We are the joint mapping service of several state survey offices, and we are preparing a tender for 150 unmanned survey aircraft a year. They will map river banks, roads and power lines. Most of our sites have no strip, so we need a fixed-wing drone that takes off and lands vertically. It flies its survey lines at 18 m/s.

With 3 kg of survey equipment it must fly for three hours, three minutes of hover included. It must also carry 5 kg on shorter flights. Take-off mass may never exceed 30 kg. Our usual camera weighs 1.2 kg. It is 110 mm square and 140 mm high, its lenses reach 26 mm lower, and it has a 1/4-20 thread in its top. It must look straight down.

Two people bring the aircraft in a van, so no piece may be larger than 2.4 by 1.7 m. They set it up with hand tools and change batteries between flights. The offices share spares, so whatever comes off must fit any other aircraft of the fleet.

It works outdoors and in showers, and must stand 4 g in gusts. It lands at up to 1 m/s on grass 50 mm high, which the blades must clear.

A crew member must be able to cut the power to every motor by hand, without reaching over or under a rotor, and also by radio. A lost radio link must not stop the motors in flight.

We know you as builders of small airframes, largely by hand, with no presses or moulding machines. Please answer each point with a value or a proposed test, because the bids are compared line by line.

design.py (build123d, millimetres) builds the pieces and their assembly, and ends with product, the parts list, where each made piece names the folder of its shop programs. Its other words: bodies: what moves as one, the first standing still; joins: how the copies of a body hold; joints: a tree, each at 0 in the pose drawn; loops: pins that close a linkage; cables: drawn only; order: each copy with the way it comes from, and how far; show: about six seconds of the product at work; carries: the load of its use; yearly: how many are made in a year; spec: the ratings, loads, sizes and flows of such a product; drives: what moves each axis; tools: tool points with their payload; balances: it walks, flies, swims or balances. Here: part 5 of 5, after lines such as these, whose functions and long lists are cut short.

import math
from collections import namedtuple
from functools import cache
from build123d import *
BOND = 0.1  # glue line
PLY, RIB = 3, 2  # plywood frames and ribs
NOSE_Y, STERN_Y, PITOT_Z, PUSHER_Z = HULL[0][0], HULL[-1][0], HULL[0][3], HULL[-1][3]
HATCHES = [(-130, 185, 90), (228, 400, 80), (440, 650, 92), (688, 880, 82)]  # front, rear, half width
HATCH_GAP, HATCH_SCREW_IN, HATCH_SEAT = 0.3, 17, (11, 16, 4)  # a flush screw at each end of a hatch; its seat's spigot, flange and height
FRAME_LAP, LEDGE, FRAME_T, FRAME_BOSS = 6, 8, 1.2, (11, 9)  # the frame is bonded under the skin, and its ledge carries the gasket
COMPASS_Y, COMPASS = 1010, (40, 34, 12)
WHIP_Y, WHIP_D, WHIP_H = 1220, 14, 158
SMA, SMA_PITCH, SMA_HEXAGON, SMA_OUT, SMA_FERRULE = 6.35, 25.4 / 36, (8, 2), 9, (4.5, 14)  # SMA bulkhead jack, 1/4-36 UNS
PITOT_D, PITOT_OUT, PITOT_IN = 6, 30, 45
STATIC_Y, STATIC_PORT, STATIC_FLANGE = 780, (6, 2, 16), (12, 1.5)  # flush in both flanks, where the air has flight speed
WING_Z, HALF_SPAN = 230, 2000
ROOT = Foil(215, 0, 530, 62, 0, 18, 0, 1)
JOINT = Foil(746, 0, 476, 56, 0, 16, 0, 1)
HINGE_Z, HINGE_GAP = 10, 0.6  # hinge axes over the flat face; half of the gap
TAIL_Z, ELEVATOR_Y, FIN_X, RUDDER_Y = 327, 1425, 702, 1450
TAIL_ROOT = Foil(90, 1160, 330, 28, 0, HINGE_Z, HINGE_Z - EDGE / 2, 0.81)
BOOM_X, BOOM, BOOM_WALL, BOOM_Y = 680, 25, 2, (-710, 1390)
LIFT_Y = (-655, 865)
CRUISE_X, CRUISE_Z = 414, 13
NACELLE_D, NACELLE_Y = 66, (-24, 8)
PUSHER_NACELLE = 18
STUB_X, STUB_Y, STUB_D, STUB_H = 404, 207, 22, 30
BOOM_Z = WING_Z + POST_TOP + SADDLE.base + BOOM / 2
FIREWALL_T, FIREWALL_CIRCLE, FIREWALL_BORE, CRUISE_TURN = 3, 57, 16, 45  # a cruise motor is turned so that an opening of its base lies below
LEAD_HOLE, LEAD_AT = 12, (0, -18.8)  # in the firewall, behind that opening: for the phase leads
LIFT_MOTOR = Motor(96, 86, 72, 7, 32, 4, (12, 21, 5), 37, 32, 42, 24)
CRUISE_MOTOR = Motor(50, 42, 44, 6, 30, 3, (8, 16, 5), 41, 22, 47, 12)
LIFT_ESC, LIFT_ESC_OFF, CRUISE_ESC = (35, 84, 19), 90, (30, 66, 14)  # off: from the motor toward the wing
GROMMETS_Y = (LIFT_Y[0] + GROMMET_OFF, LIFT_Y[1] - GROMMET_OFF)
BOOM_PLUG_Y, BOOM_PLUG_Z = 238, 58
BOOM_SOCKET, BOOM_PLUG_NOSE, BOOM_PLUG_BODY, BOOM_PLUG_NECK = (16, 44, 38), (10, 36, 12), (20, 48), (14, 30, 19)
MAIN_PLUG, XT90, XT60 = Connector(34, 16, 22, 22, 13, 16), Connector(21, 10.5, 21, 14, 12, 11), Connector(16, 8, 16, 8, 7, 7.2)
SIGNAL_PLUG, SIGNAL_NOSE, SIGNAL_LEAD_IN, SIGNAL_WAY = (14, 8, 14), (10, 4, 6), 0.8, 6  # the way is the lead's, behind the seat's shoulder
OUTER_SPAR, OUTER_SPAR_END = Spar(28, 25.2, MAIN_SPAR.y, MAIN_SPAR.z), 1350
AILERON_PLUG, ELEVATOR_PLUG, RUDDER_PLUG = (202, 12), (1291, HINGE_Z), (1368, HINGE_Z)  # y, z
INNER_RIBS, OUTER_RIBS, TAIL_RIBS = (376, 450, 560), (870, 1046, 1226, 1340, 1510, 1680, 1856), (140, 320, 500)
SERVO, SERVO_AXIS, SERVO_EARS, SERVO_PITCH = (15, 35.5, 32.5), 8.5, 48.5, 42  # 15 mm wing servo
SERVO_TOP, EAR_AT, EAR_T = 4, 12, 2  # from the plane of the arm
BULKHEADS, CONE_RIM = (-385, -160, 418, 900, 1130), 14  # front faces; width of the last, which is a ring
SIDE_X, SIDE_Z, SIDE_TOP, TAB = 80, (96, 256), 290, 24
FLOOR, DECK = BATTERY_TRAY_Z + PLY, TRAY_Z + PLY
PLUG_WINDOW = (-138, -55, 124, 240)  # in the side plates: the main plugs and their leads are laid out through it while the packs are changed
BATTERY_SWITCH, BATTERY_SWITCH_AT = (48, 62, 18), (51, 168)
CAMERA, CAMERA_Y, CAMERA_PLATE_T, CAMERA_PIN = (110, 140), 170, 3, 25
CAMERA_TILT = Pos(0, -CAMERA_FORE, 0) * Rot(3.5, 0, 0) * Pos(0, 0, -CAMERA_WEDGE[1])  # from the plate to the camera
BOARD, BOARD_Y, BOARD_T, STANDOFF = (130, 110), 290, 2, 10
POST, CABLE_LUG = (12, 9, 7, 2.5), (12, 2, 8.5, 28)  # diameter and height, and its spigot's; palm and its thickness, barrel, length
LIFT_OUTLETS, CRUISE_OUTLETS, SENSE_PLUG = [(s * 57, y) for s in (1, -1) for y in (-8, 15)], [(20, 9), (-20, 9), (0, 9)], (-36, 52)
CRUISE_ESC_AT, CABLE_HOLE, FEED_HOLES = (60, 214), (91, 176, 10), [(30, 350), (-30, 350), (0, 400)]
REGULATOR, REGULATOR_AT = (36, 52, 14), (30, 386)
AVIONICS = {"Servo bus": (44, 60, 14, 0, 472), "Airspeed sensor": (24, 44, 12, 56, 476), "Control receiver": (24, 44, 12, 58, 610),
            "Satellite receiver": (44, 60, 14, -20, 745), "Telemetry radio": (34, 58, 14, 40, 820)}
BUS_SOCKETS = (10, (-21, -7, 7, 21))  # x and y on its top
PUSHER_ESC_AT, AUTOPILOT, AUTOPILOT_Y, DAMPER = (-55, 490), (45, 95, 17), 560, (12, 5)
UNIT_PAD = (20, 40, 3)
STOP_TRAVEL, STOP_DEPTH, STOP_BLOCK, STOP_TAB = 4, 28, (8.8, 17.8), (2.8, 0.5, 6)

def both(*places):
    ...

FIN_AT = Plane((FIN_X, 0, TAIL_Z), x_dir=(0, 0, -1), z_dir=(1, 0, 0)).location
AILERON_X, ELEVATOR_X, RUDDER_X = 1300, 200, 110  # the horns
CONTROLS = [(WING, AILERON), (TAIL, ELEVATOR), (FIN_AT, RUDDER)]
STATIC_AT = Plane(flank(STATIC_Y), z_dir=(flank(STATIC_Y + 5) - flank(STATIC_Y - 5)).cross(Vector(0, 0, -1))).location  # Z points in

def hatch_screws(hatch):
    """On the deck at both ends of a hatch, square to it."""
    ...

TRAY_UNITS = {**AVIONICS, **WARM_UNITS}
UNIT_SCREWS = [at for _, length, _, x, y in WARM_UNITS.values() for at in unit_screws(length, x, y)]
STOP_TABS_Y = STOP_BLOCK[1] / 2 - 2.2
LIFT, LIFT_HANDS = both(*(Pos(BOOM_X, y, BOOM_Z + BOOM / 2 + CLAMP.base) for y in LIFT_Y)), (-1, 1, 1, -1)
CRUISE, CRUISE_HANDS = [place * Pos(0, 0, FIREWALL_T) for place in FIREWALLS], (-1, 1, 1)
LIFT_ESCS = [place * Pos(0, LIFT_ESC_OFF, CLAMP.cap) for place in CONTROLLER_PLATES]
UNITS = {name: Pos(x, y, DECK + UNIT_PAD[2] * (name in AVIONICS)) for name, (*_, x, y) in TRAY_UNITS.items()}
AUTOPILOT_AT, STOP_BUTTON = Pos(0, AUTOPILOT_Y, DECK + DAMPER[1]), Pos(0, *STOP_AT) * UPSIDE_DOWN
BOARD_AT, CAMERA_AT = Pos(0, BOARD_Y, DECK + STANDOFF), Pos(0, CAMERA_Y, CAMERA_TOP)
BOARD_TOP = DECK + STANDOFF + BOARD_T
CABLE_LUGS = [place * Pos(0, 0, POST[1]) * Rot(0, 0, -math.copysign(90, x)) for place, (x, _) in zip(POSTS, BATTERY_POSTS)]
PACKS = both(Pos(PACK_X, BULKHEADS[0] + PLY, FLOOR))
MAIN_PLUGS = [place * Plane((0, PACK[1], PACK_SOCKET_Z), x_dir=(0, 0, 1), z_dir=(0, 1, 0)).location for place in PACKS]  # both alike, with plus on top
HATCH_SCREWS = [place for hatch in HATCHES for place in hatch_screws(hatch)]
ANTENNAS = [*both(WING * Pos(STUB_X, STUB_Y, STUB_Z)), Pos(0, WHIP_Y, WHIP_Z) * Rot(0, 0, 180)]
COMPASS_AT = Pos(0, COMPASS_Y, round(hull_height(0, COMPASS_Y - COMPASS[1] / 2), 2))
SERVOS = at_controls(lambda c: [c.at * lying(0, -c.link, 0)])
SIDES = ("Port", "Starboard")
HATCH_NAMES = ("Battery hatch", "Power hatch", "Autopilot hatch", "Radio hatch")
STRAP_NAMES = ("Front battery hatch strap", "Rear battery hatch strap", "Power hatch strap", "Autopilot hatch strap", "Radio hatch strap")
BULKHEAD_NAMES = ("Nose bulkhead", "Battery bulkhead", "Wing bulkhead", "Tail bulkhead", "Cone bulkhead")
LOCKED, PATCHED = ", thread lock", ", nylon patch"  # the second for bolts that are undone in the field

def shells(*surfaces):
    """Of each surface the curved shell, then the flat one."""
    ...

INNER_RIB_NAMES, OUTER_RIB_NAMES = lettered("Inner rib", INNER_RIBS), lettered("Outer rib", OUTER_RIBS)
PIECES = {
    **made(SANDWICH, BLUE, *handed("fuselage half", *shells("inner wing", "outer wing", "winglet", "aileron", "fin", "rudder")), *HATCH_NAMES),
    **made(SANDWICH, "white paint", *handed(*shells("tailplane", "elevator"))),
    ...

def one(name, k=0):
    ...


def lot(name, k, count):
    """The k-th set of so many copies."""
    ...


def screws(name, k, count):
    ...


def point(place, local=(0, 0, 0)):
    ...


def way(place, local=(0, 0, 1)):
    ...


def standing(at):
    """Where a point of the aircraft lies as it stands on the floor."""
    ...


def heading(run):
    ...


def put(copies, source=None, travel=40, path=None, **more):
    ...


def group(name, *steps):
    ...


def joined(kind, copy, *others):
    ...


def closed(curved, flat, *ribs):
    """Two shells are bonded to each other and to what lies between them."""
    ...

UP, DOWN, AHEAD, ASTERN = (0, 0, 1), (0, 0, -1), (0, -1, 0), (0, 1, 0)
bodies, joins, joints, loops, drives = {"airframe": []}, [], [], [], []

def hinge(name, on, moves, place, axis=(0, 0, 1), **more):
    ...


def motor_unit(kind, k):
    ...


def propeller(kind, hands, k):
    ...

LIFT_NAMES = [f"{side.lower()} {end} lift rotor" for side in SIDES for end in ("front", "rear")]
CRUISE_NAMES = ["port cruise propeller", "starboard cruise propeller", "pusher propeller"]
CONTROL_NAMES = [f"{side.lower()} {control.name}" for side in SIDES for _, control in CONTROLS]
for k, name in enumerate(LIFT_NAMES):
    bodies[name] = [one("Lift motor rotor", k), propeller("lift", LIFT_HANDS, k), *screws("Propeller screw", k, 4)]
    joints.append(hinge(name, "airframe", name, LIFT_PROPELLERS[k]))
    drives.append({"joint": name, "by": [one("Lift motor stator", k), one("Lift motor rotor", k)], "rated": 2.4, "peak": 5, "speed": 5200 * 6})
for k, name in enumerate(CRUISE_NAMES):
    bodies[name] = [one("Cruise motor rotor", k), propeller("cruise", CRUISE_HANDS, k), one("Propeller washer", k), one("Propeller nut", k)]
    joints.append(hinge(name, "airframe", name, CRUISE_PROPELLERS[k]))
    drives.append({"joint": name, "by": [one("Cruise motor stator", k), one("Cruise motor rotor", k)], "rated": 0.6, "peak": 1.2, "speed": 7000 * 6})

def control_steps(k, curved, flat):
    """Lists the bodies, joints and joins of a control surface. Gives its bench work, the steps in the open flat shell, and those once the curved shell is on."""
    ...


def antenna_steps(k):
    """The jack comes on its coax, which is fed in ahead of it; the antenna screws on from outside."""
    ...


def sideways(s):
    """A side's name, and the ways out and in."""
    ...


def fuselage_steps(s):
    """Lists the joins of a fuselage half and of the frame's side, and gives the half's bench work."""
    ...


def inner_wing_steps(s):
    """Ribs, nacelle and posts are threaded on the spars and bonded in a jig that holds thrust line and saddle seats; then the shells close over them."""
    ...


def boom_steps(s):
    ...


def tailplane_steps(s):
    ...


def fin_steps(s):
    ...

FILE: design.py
def outer_wing_steps(s):
    side, out, inward = sideways(s)
    (upper, lower), tape_, ribs = map(one, shells(f"{side} outer wing")), one(f"{side} joint tape"), [one(name, s) for name in OUTER_RIB_NAMES]
    (inner, outer), tip, cap = map(one, shells(f"{side} winglet")), one(f"{side} wing tip"), one(f"{side} winglet cap")
    spar, reducer_, tip_spar, joiner_, dowel_, tongue_ = (one(name, s) for name in ("Outer spar", "Spar reducer", "Tip spar", "Wing joiner", "Wing dowel", "Lock tongue"))
    joint, plug, split_ = one("Joint rib", 2 * s + 1), one("Signal plug", 4 * s), sum(x < OUTER_SPAR_END for x in OUTER_RIBS)
    bench, opened, shut = control_steps(3 * s, upper, lower)
    joins.extend([*closed(upper, lower, joint, *ribs, tip), *closed(inner, outer, tip, cap),
                  *joined("glue", spar, *ribs[:split_], joiner_, reducer_), *joined("glue", tip_spar, reducer_, *ribs[split_:]),
                  *joined("glue", joint, plug, joiner_, dowel_, tongue_), *joined("glue", ribs[0], dowel_), *joined("glue", tape_, upper, lower, *map(one, shells(f"{side} inner wing")))])
    return [*bench, group(joint, put(joint), put(tongue_, out, 50)), group(f"{side} winglet", put(outer), put([tip, cap], inward), put(inner, inward, 90)),
            group(f"{side} outer ribs", put(spar), put(ribs[:split_], out, 500), put(reducer_, out, 90), put(tip_spar, out, 90), put(ribs[split_:], out, 370),
                  put(joiner_, inward, 240), put(f"@{joint}", inward, 240), put([dowel_, plug], inward, 160)),
            group(f"{side} outer wing", put(lower), put(f"@{side} outer ribs", UP, 60), put(f"@{side} winglet", UP, 60), *opened, put(upper, UP, 80), *shut),
            put(f"@{side} outer wing", out, 260), put(one("Lock bolt" + PATCHED, s), DOWN, 60), put(tape_, in_place="wound")]


def hatch_steps(k):
    """Lists the joins of a hatch and its frame, and gives their bench work."""
    hatch, frame, seats, inserts = one(HATCH_NAMES[k]), HATCH_FRAMES[k], lot("Hatch seat", k, 2), lot("Hatch insert", k, 2)
    joins.extend([*joined("glue", hatch, *seats), *joined("glue", frame, GASKETS[k]), *joined("press", frame, *inserts)])  # knurled inserts, set with heat
    ways = [way(place) for place in hatch_screws(HATCHES[k])]
    return [group(frame, put(frame), *(put(copy, up, 15) for copy, up in zip(inserts, ways))), group(hatch, put(hatch), *(put(copy, -up, 15) for copy, up in zip(seats, ways)))]


def cruise_steps(k):
    nacelle, inserts, out = one("Wing nacelle", k) if k < 2 else one("Tail nacelle"), lot("Nacelle insert", k, 4), way(CRUISE[k])
    joins.extend([*joined("press", nacelle, *inserts), *joined("glue", one("Firewall", k), one("Cable bush", k))])  # knurled inserts, set with heat
    return [group(f"{CRUISE_NAMES[k]} motor", put(one("Firewall", k)), put(one("Cable bush", k), out, 10), put(motor_unit("Cruise", k), out),
                  put(screws("Cruise motor screw", k, 4), way(CRUISE[k], DOWN), 15)),
            put(inserts, out, 15), put(f"@{CRUISE_NAMES[k]} motor", out), put(screws("Firewall screw", k, 4), out, 90)]


def side_plate_steps(s):
    side, out, inward = sideways(s)
    return [put(one(f"{side} side plate")), put([one("Cruise controller", s), one("Battery switch", s), one("Spar doubler", 2 * s)], out),
            put(one("Spar doubler", 2 * s + 1), out), put([*screws("Cruise controller screw", s, 2), *screws("Battery switch screw", s, 2)], inward, 15)]


HATCH_FRAMES, GASKETS = ([one(f"{name} {piece}") for name in HATCH_NAMES] for piece in ("frame", "gasket"))
PADDED, PADS, SCREWED = list(map(one, AVIONICS)), lot("Unit pad", 0, len(AVIONICS)), [*lot("Regulator", 0, 2), one("Cruise controller", 2)]
BOARD_SOCKETS, BOARD_PLUGS = ([*lot(f"Lift {half}", 0, 4), *lot(f"Cruise {half}", 0, 3)] for half in ("socket", "plug"))
STOP_PARTS = [one(f"Emergency stop button {part}") for part in ("body", "head", "nut", "contacts")]
bodies["stop button"] = [STOP_PARTS[1]]
joints.append({**hinge("stop button", "airframe", "stop button", STOP_BUTTON, DOWN), "type": "slide", "range": [0, STOP_TRAVEL], "holds_by": STOP_PARTS[:2]})
joins += [*joined("glue", one("Port fuselage half"), one("Starboard fuselage half")), *joined("glue", one("Nose cap"), one("Pitot sleeve")),
          *joined("glue", one("Nose bulkhead"), one("Battery tray"), one("Switch well")), *joined("glue", one("Equipment tray"), *map(one, BULKHEAD_NAMES[2:4]), *lot("Gel damper", 0, 4)),
          *joined("glue", one("Autopilot"), *lot("Gel damper", 0, 4)), *joined("glue", one("Battery tray"), one("Leg socket")), *joined("glue", one("Pack stop"), one("Pack pad")),
          *joined("glue", one("Equipment tray"), *PADS), *joined("press", one("Pitot sleeve"), one("Pitot tube")),
          *joined("solder", one("Distribution board"), *lot("Battery post", 0, 4), *BOARD_SOCKETS), *joined("glue", one("Distribution board"), one("Terminal shroud")),
          *([*pair, "press"] for pair in zip(BOARD_PLUGS, BOARD_SOCKETS)),  # held by their sprung contacts and pulled by hand
          *([pad, unit_, "glue"] for pad, unit_ in zip(PADS, PADDED))]  # each pad's halves are stuck on, and part by hand
PORT, STARBOARD = (1, 0, 0), (-1, 0, 0)
order = [
    *side_plate_steps(0), put([one("Battery tray"), one("Battery roof"), one("Equipment tray")], STARBOARD), put(lot("Roof pad", 0, 2), DOWN, 20),
    group("starboard side plate", *side_plate_steps(1)), put("@starboard side plate", STARBOARD),
    put(one("Battery bulkhead"), AHEAD, 260), put(one("Nose bulkhead"), AHEAD),
    group("stop button", put(one("Switch well")), put(STOP_PARTS[:2], DOWN, 60), put(STOP_PARTS[2], UP), put(STOP_PARTS[3], UP)), put("@stop button", AHEAD),
    group("leg socket", put(one("Leg socket")), put([*lot("Leg bolt" + PATCHED, 0, 2), *lot("Pack stop insert", 0, 2)], UP)), put("@leg socket", DOWN, 70),
    put(one("Wing bulkhead"), ASTERN, 540), put(one("Tail bulkhead"), ASTERN),
    put([*lot("Standoff", 0, 4), *lot("Camera isolator", 0, 4), *lot("Gel damper", 0, 4), *PADS], UP, 160),
    put([*PADDED, *SCREWED], UP, 160), put([*screws("Standoff screw", 0, 4), *screws("Unit screw", 0, len(UNIT_SCREWS)), *lot("Isolator nut", 0, 4)], DOWN, 160),
    group("distribution board", put(one("Distribution board")), put([*lot("Battery post", 0, 4), *BOARD_SOCKETS], UP), put(one("Terminal shroud"), UP)),
    put("@distribution board", UP, 160),
    put([one("Camera plate"), one("Autopilot")], UP, 160), put([*screws("Board screw", 0, 4), *lot("Isolator nut", 1, 4)], UP, 160),
    put(lot("Cable lug", 0, 4), UP, 160), put(lot("Lug screw" + PATCHED, 0, 4), UP, 160), put(one("Terminal lid"), UP, 160), put(lot("Terminal lid screw", 0, 2), UP, 160),
    put([one("Main spar"), one("Rear spar")], PORT, 1000),
    *fuselage_steps(0), *fuselage_steps(1), *(step for k in range(len(HATCHES)) for step in hatch_steps(k)), group("nose cap", put(one("Nose cap")), put(one("Pitot sleeve"), ASTERN)),
    put("@" + one("Port fuselage half"), PORT, 800), *(put(f"@{frame}", STARBOARD, 250) for frame in HATCH_FRAMES),
    put("@nose cap", STARBOARD, 80), put([one("Cone bulkhead"), one("Tail nacelle")], STARBOARD, 150), put("@" + one("Starboard fuselage half"), STARBOARD, 800),
    put([one("Tail joiner"), one("Incidence pin")], PORT, 420), put(one("Pitot tube"), AHEAD, 80), put([one("Compass"), *GASKETS], UP), *antenna_steps(2),
    put(lot("Leg", 0, 2), DOWN, 100), put(lot("Rubber foot", 0, 2), DOWN),
    *(step for steps in (inner_wing_steps, boom_steps, tailplane_steps, fin_steps, outer_wing_steps) for s in (0, 1) for step in steps(s)),
    *(step for k in range(3) for step in cruise_steps(k)),
    put(BOARD_PLUGS, UP, 160), group("survey camera", put(one("Survey camera")), put(one("Camera wedge"), way(CAMERA_AT * CAMERA_TILT))), put("@survey camera", path=[[0, 0, -7], [0, -5, 0], way(CAMERA_AT * CAMERA_TILT, (0, 0, -220))]),
    group("camera screw", put(one("Camera screw")), put(one("Camera washer"), way(CAMERA_AT * CAMERA_TILT, DOWN), 25)),
    put("@camera screw", path=[way(CAMERA_AT * CAMERA_TILT, (0, 0, 80)), [0, -70, 0], [0, 0, 100]]),
    *(group(f"{side} pack", put(one("Battery pack", s)), put(one("Main socket", s), ASTERN)) for s, side in enumerate(SIDES)),
    *(put(f"@{side} pack", path=[[0, HATCHES[0][0] + HATCH_SCREW_IN + FRAME_BOSS[0] - PACKS[0].position.Y, 0], [0, 0, 300]]) for side in SIDES),
    group("pack stop", put(one("Pack stop")), put(one("Pack pad"), AHEAD)), put("@pack stop", path=[[0, 100, 0], [0, 0, 300]]), put(lot("Pack stop screw", 0, 2), UP, 300),
    put(lot("Main plug", 0, 2), path=[[0, 100, 0], [0, 0, 220]]),
    put([propeller("lift", LIFT_HANDS, k) for k in range(4)], UP), put(screws("Propeller screw", 0, 16), UP),
    *(put(copy, way(CRUISE[k])) for k in range(3) for copy in bodies[CRUISE_NAMES[k]][1:]),
    *(put("@" + one(name), UP, 60) for name in HATCH_NAMES), *(put(one("Hatch screw" + PATCHED, k), way(place), 20) for k, place in enumerate(HATCH_SCREWS)),
    put(list(map(one, STRAP_NAMES)), UP, 100)]


def spin(names, hands, turns):
    return {name: 360 * turns * hand for name, hand in zip(names, hands)}


def steer(roll, pitch, yaw):
    """Each as a part of full throw."""
    parts = (roll, pitch, yaw, -roll, pitch, -yaw)
    return {f"{name} servo": part * CONTROLS[k % 3][1].throw for k, (name, part) in enumerate(zip(CONTROL_NAMES, parts))}


show = [{"move": {**spin(LIFT_NAMES, LIFT_HANDS, lift), **spin(CRUISE_NAMES, CRUISE_HANDS, cruise), **steer(*stick)}, "seconds": seconds, "steady": True}
        for lift, cruise, stick, seconds in [(3, 0, (0, 0, 0), 1.2), (6, 3, (0, -0.6, 0), 1.2), (6, 6, (1, 1, 1), 1), (6, 10, (-1, -1, -1), 1.4), (9, 11, (0, 0, 0), 1.2)]]


# ================================================================ cables
# Rails
#   44.4 V  two packs in parallel: 100 A in hover, 375 A with all seven motors at peak, which is 188 A a pack. Each has its own 250 A fuse,
#           200 A plug, 200 A battery switch and 6 AWG pair to the distribution board; one alone carries the hover.
#   taps    each battery switch has a tap ahead of it, fused 10 A, for one regulator: either pack keeps the controls alive
#   7.4 V   both regulators, 20 A each, 14 AWG to the servo bus, which fuses each output at 4 A: six servos (2.5 A each at stall) and the camera (1.6 A)
#   5 V     both regulators, 5 A each, to the autopilot's two inputs: autopilot, receivers, radio, compass and airspeed sensor (2 A in all)
# Drives
#   lift motors 1-4     75 A at peak   80 A fuse, XT90, 10 AWG pair through the wing's ribs, the boom connector and the boom, controller on the motor's mount, three phases
#   wing motors 1-2     25 A at peak   30 A fuse, XT60, 14 AWG pair, controller on the side plate, phases through the ribs' front windows and the nacelle's arm
#   pusher              25 A at peak   30 A fuse, XT60, 14 AWG pair, controller on the tray, phases through the tail cone
#   The motors have no brake and no encoder; their controllers sense and brake them through the phases. Each takes its throttle from the autopilot.
#   Servos have encoder and driver inside; three-core leads run from the servo bus through the signal plugs. The bus takes its signals from the autopilot.
# Sensors, each with a lead to the autopilot
#   current and voltage (distribution board), airspeed (a hose from the pitot tube and one from each static port), compass,
#   satellite receiver (coax to both antennas), control receiver, telemetry radio (coax to the whip), camera (supply and trigger, by the servo bus)
# Stop
#   Each battery switch latches. With its loop through one contact of the stop button shut, a coded arm command from the control receiver closes it,
#   and it then holds itself on from its own pack. It opens only when that loop opens, or on a coded kill command that lasts half a second.
#   A lost link, a receiver that restarts or a broken lead sends no command: the motors run on, and the autopilot flies home. A broken loop opens one switch only.
#   The latched button, or the kill command, takes the 44.4 V from all seven controllers, whatever the autopilot does. Beyond the receiver's range
#   the kill command goes by the telemetry radio, and the autopilot shuts all throttles.
#   Packs are changed with the button pressed, which leaves both main plugs dead; once it is released, the aircraft is armed from the transmitter, at a distance.
# The looms' ties and the in-line plugs at motors and servos are not drawn
RED, YELLOW, DARK, GREY = "red rubber", "yellow rubber", "black rubber", "grey rubber"
MAIN_D, LIFT_D, LIFT_PHASE_D, PHASE_D, HOSE_D, LEAD_D, FEED_D, THROTTLE_D, CORE_D = 8.5, 5.5, 4, 3, 4, 2.5, 1.8, 1.5, 1.3
BEND = 3.8  # radius, in diameters
RECESS = 1.5  # the sockets' depth in the cased units
UNIT_Z, DUCT_RUN, LIFT_RUN, OVER_SPAR, HIGH_RUN = DECK + UNIT_PAD[2] + 7, WING_Z + 16, WING_Z + 28, WING_Z + 38, WING_Z + 52
cables = []


def cable(d, finish, *corners, mirrored=False):
    """Straight runs from corner to corner, with a bend at each."""
    for sign in (1, -1) if mirrored else (1,):
        points = [Vector(sign * x, y, z) for x, y, z in corners]
        runs = [(b - a).normalized() for a, b in zip(points, points[1:])]
        through = [(points[0], runs[0])]
        for corner, before, after in zip(points[1:], runs, runs[1:]):
            reach = BEND * d * math.tan(math.radians(before.get_angle(after) / 2))
            through += [(corner - before * reach, before), (corner + after * reach, after)]
        through.append((points[-1], runs[-1]))
        cables.append({"d": d, "finish": finish, "through": [["airframe", standing(at), heading(run)] for at, run in through]})


def loom(d, finishes, across, *corners, mirrored=False):
    """Cores side by side: they start in a row along across, and keep their places round each bend."""
    points = [Vector(corner) for corner in corners]
    runs = [(b - a).normalized() for a, b in zip(points, points[1:])]
    side = (Vector(across) - runs[0] * runs[0].dot(Vector(across))).normalized() * d
    steps = [side]
    for before, after in zip(runs, runs[1:]):
        steps.append(side - before * (side.dot(before + after) / before.dot(before + after)))
        side = steps[-1] - after * after.dot(steps[-1])
    for k, finish in enumerate(finishes):
        cable(d, finish, *(at + aside * (k - (len(finishes) - 1) / 2) for at, aside in zip(points, [*steps, side])), mirrored=mirrored)


def lead(*corners, across=PORT, mirrored=False):
    """Supply, signal and return."""
    loom(CORE_D, (RED, YELLOW, DARK), across, *corners, mirrored=mirrored)


def unit_lead(name, end, x=0, run=25):
    """Out of the front (-1) or rear (1) socket of a unit on the tray."""
    _, length, height, at_x, at_y = TRAY_UNITS[name]
    return [(at_x + x, at_y + end * (length / 2 + out), UNITS[name].position.Z + height / 2) for out in (-RECESS, run)]


def autopilot_lead(x, y, z):
    """Down from z into one of the autopilot's sockets."""
    return [(x, AUTOPILOT_Y + y, z), (x, AUTOPILOT_Y + y, DECK + DAMPER[1] + AUTOPILOT[2] - 4)]


def bus_lead(row, z):
    """Up to z out of a socket on the servo bus."""
    *_, height, _, y = AVIONICS["Servo bus"]
    return [(BUS_SOCKETS[0], y + BUS_SOCKETS[1][row], at) for at in (DECK + UNIT_PAD[2] + height - 4, z)]


def switch_lead(end, z, run=30):
    """Out of the front (-1) or rear (1) socket of the port battery switch."""
    return [(SIDE_X + PLY + BATTERY_SWITCH[2] / 2, BATTERY_SWITCH_AT[0] + end * (BATTERY_SWITCH[1] / 2 + out), z) for out in (-RECESS, run)]

def battery_leads():
    face, through = SIDE_X + PLY + BATTERY_SWITCH[2], (PLUG_WINDOW[0] + PLUG_WINDOW[1]) / 2
    for s, finish, x, inlet in ((1, RED, 146, (38, 185)), (-1, DARK, 135, (56, 155))):
        pole = point(MAIN_PLUGS[0], (s * MAIN_PLUG.pitch / 2, 0, MAIN_PLUG.plug))
        cable(MAIN_D, finish, pole, (pole.X, through, pole.Z), (x, through, pole.Z), (x, *inlet), (face, *inlet), mirrored=True)
    for lug, finish, start, x, bow in zip(CABLE_LUGS, (RED, DARK), (176, 162), (130, 142), ((185, 205), (200, 190))):
        end = point(lug, (0, CABLE_LUG[3], CABLE_LUG[2] / 2 + BOND))
        cable(MAIN_D, finish, *switch_lead(1, start, 38), (x, *bow), (x, end.Y, end.Z), end, mirrored=True)
    (x, y), inlet = FEED_HOLES[0], unit_lead("Port regulator", -1)[0]
    loom(FEED_D, (RED, DARK), PORT, *switch_lead(1, 187, 15), (88, 130, 184), (88, 280, 184), (x, y - 30, 184), (x, y, 184), (x, y, inlet[2]), inlet, mirrored=True)


def stop_leads():
    x, z, _ = CABLE_HOLE
    for s, finish in ((-1, RED), (1, DARK)):
        tab, level = point(STOP_BUTTON, (-STOP_BLOCK[0] / 2, s * STOP_TABS_Y, -STOP_DEPTH - STOP_TAB[2])), z - 2.5
        cable(CORE_D, finish, tab, (tab.X, tab.Y, level), (x - s * 0.7, -396 + s, level), (x - s * 0.7, -370, level), (106, -200, 168 + s), (106, -150, 168 + s), (91, -110, 165 + s),
              *switch_lead(-1, 165 + s)[::-1], mirrored=True)
    run = [(108, 540, 204), (108, 400, 204), (104, 330, 151), *switch_lead(1, 151)[::-1]]
    lead(*unit_lead("Control receiver", -1, 0, 15), *run)
    lead(*unit_lead("Control receiver", 1, -5, 12), (-80, 644, UNIT_Z - 4), *((-x, y, z) for x, y, z in run))


def lift_leads():
    top, socket, fan, pitch = BOARD_TOP + XT90.socket + XT90.plug, BOOM_X - BOOM_SOCKET[0] / 2, ROOT.x - 25, LIFT_D + THROTTLE_D + 2 * BOND
    low, high = LIFT_ESCS[0].position.Z - LIFT_ESC[2] / 2, top + 24
    for end, (x, y), pin, motor, slot in zip((-1, 1), LIFT_OUTLETS, (16.5, 14.5), LIFT_Y, GROMMETS_Y):
        inlet, outlet = (motor - end * (LIFT_ESC_OFF + s * (LIFT_ESC[1] / 2 - RECESS)) for s in (1, -1))
        for s, finish in ((-1, DARK), (1, RED)):
            pole, lane = BOARD_Y + y + s * XT90.pitch / 2, BOOM_PLUG_Y + end * BOOM_SOCKET[1] / 4 + s * pitch / 2
            cable(LIFT_D, finish, (x, pole, top), (x, pole, high), (fan, lane, LIFT_RUN), (socket, lane, LIFT_RUN), mirrored=True)
        lane = BOOM_PLUG_Y + end * THROTTLE_D
        cable(THROTTLE_D, GREY, *autopilot_lead(pin, -27, high + 3 + end)[::-1], (pin, lane, high + 3 + end), (SIDE_X - 10, lane, OVER_SPAR), (socket, lane, OVER_SPAR), mirrored=True)
        for aside, d, finish in ((-end, LIFT_D, RED), (end, LIFT_D, DARK), (0, THROTTLE_D, GREY)):
            x, drop = BOOM_X + aside * pitch / 2, end * (BOOM_Z - low) / 2
            cable(d, finish, (x, BOOM_PLUG_Y + end * BOOM_PLUG_NECK[1] / 2, BOOM_Z), (x, slot - drop, BOOM_Z), (x, slot + drop, low), (x, inlet, low), mirrored=True)
        x, y = BOOM_X + 28, motor + end * 24  # under an opening of the motor's base
        loom(LIFT_PHASE_D, [DARK] * 3, PORT, (x, y, LIFT[0].position.Z + LIFT_MOTOR.base_t + 3), (x, y, low), (x, motor - end * 5, low), (BOOM_X + 4, motor - end * 30, low),
             (BOOM_X + 4, outlet, low), mirrored=True)


def cruise_leads():
    x, (y, z), axis = SIDE_X + PLY + CRUISE_ESC[2] / 2, CRUISE_ESC_AT, WING_Z + CRUISE_Z
    inlet, outlet, top = y + CRUISE_ESC[1] / 2 - RECESS, y - CRUISE_ESC[1] / 2 + RECESS, BOARD_TOP + XT60.socket + XT60.plug
    (wing_x, plug_y), stator = (CRUISE_OUTLETS[0][0], BOARD_Y + CRUISE_OUTLETS[0][1]), FIREWALL_T + CRUISE_MOTOR.base_t + 3
    for s, finish in ((-1, DARK), (1, RED)):
        pole, level = plug_y + s * XT60.pitch / 2, top + 15 + s * 2
        cable(PHASE_D, finish, (wing_x, pole, top), (wing_x, pole, level), (45, 240, level), (x + 3, 236, level - 12), (x + 3, 190, z + s * 2), (x, 150, z + s * 4), (x, inlet, z + s * 4), mirrored=True)
        cable(PHASE_D, finish, (0, pole, top), (0, pole, top + 21 - s * 2), (-30, 350, top + 21 - s * 2), (PUSHER_ESC_AT[0] + s * 4, 412, 236), *unit_lead("Pusher", -1, s * 4, 16)[::-1])
    cable(THROTTLE_D, GREY, *autopilot_lead(12.5, -27, OVER_SPAR - 6)[::-1], (40, 372, DUCT_RUN), (x + 8, 372, UNIT_Z + 20), (x + 8, 310, UNIT_Z + 20), (x + 8, 270, UNIT_Z + 24), (x + 8, 230, UNIT_Z + 24), (x + 8, 200, z - 8), (x, inlet + 25, z - 9),
          (x, inlet, z - 9), mirrored=True)
    loom(PHASE_D, [DARK] * 3, UP, (x, outlet, z), (x, outlet - 20, z), (x, outlet - 20, axis + 1), (x + 34, outlet - 20, axis + 1), (x + 44, 77, axis + 1), (330, 77, axis + 1), (380, 87, axis + 1),
         (CRUISE_X, 87, axis + 1), (CRUISE_X, -2, axis - 3), (CRUISE_X, -16, axis + LEAD_AT[1]), (CRUISE_X, NACELLE_Y[0] - stator, axis + LEAD_AT[1]), mirrored=True)
    cable(THROTTLE_D, GREY, *unit_lead("Pusher", -1, 11, 10), (-30, 447, DUCT_RUN + 6), *autopilot_lead(-10, -27, DUCT_RUN + 6))
    low = PUSHER_Z + LEAD_AT[1]
    loom(PHASE_D, [DARK] * 3, PORT, *unit_lead("Pusher", 1, 0, 60), (-45, 700, 245), (-20, BULKHEADS[3], 265), (0, 1250, 298), (0, STERN_Y - 70, low + 4), (0, STERN_Y + 5, low + 1),
         (0, STERN_Y + PUSHER_NACELLE - 4, low), (0, STERN_Y + PUSHER_NACELLE + stator, low))


def servo_leads():
    under, x, body = -SERVO_TOP - SERVO[2], BUS_SOCKETS[0], SIGNAL_PLUG[2]
    y, z = AILERON_PLUG[0], WING_Z + AILERON_PLUG[1]
    lead(*bus_lead(0, OVER_SPAR), (x, y, OVER_SPAR), (150, y, z), (JOINT.x - body, y, z), mirrored=True)
    lead((JOINT.x + body, y, z), (AILERON_X - 100, y, z), *(point(SERVOS[0], (0, 1, under - out)) for out in (12, 0)), across=UP, mirrored=True)
    y, z = ELEVATOR_PLUG[0], TAIL_Z + ELEVATOR_PLUG[1]
    lead(*bus_lead(2, OVER_SPAR + 6), (x - 4, 520, OVER_SPAR + 6), (x - 2, BULKHEADS[3], 290), (8, y - 40, z - 10), (8, y, z), (TAIL_ROOT.x - body, y, z), mirrored=True)
    lead((TAIL_ROOT.x + body, y, z), (ELEVATOR_X + under, y, z), across=UP, mirrored=True)
    y = RUDDER_PLUG[0]
    lead(*bus_lead(3, OVER_SPAR), (x + 12, 520, OVER_SPAR), (x + 12, BULKHEADS[3], 284), (34, y - 60, z - 15), (36, y, z - 15), (36, y, z), (TAIL_ROOT.x - body, y, z), mirrored=True)
    lead((TAIL_ROOT.x + body, y, z), (FIN_X - body, y, z), across=UP, mirrored=True)
    lead(*(point(FIN_AT, (at, y, HINGE_Z)) for at in (SIGNAL_PLUG[1] / 2 - RUDDER_PLUG[1], RUDDER_X + under)), mirrored=True)


def avionics_leads():
    low, x = DUCT_RUN - 4, REGULATOR_AT[0]
    loom(PHASE_D, (RED, DARK), PORT, *unit_lead("Port regulator", 1, -8, 8), *unit_lead("Servo bus", -1, 13, 8)[::-1], mirrored=True)
    loom(FEED_D, (RED, DARK), PORT, *unit_lead("Port regulator", 1, 6, 14), (x - 4, 480, low), *autopilot_lead(13, -38, low), mirrored=True)
    cable(PHASE_D, GREY, *bus_lead(1, low), (0, 490, low), *autopilot_lead(0, -38, low))
    x, y = SENSE_PLUG[0], BOARD_Y + SENSE_PLUG[1]
    lead((x, y, BOARD_TOP + 2), (x, y + 8, BOARD_TOP + 2), (x, y + 16, UNIT_Z + 16), (0, 440, DUCT_RUN + 4), *autopilot_lead(0, -27, DUCT_RUN + 4))
    lead(*unit_lead("Control receiver", 1, 5), (50, 662, low), *autopilot_lead(13, 38, low))
    lead(*unit_lead("Telemetry radio", -1), (0, 720, low + 6), *autopilot_lead(0, 38, low + 6))
    lead(*unit_lead("Satellite receiver", -1, 0, 12), (-13, 660, low), *autopilot_lead(-13, 38, low))
    lead(point(COMPASS_AT), (0, COMPASS_Y, 305), *autopilot_lead(0, 27, OVER_SPAR))
    cable(LEAD_D, DARK, *unit_lead("Telemetry radio", 1, 0, 15), (25, BULKHEADS[3], 250), (0, WHIP_Y - 70, 315), (0, WHIP_Y, 315), point(ANTENNAS[2], (0, 0, -SMA_FERRULE[1])))
    for s in (1, -1):
        cable(LEAD_D, DARK, *unit_lead("Satellite receiver", -1, s * 12, 12), (s * 30, 640, HIGH_RUN), (s * 30, STUB_Y + 4, HIGH_RUN), (s * 70, STUB_Y + 4, DUCT_RUN + 20),
              (s * 150, STUB_Y, DUCT_RUN + 8), (s * STUB_X, STUB_Y, DUCT_RUN + 8), point(ANTENNAS[s < 0], (0, 0, -SMA_FERRULE[1])))
    x, y = FEED_HOLES[2]
    lead(point(CAMERA_AT * CAMERA_TILT, (x, CAMERA[0] / 2, -50)), (x, y, 165), (x, y, UNIT_Z), unit_lead("Servo bus", -1)[0])
    lead(*unit_lead("Airspeed sensor", 1, -7, 10), (30, 560, low), *autopilot_lead(13, 27, low + 4))


def hoses():
    (x, z, _), start = CABLE_HOLE, NOSE_Y + PITOT_IN
    # the loop in the nose lets the pitot tube come out far enough to be changed
    cable(HOSE_D, "clear", (0, start, PITOT_Z), (0, start + 18, PITOT_Z), (-40, start + 40, 195), (0, start + 55, 225), (60, start + 45, 195), (x - 1, -398, z + 2), (x + 1, -370, z + 2),
          (120, -200, 160), (120, -150, 160), (135, -60, 140), (135, 300, 140), (122, 396, 204), (122, 437, 210), *unit_lead("Airspeed sensor", -1, 0, 17)[::-1])
    port, starboard_ = ([point(place, (0, 0, STATIC_PORT[2] + out)) for out in (0, 22)] for place in both(STATIC_AT))
    cable(HOSE_D, "clear", *port, (100, 700, 228), (90, 560, 226), *unit_lead("Airspeed sensor", 1, 7)[::-1])
    cable(HOSE_D, "clear", *starboard_, (-100, 676, UNIT_Z), (36, 676, UNIT_Z), (36, 560, UNIT_Z + 8), *unit_lead("Airspeed sensor", 1, 0)[::-1])


for leads in (battery_leads, stop_leads, lift_leads, cruise_leads, servo_leads, avionics_leads, hoses):
    leads()

product = {
    "name": "Fixed-wing VTOL survey drone", "yearly": 150, "balances": True,
    "pieces": PIECES, "bodies": bodies, "joins": joins, "joints": joints, "loops": loops, "drives": drives, "cables": cables, "order": order, "show": show,
    "carries": [{"on": [one("Camera plate")], "newtons": 50}],
    "tools": [{"on": one("Camera plate"), "at": standing(point(CAMERA_AT)), "payload_kg": 5}],
    # Load sheet: the pieces weigh 25.4 kg with the camera, 3.4 kg of it shells; cables add 1.5 kg, and glue and seam tape 0.4 kg.
    # That is 27.3 kg with the centre of mass at y 146, a third of the mean chord. A rear rotor then holds 71 N in hover, for 1,100 W of its lasting 1,300 W.
    # The packs hold 2,400 Wh. The three hours are rated for a 3 kg payload: at 29.1 kg, cruise at 650 W, 3 minutes of hover and the avionics take 2,250 Wh.
    # With the full 5 kg the aircraft flies on packs of 23 Ah in the same cases: 29.9 kg, and two and a half hours.
    # grams: 30 kg at take-off less the 5 kg payload, and the camera that is drawn; watts: in cruise
    "spec": {"size": [2 * HALF_SPAN, None, None], "grams": 25000 + PIECES["Survey camera"]["grams"], "volts": 44.4, "watts": 650, "run_hours": 3, "use": "outdoor",
             "mates": [[one("Survey camera"), "1/4-20"]],
             "flows": [{"of": "air", "bar": 0.01, "bore": 1.5,  # the pitot tube's total pressure
                        "in": standing((0, NOSE_Y - PITOT_OUT + 2, PITOT_Z)), "out": standing((0, NOSE_Y + PITOT_IN - 2, PITOT_Z))}],
             # full thrust of a lift rotor and of a cruise propeller; an outer panel's lift at 4 g
             "loads": [{"on": one("Motor mount"), "newtons": 140, "way": heading(UP)}, {"on": one("Firewall"), "newtons": 45, "way": heading(AHEAD)},
                       {"on": one("Outer spar"), "newtons": 300, "way": heading(UP), "at": standing((1300, OUTER_SPAR.y, WING_Z + OUTER_SPAR.z))}]},
}
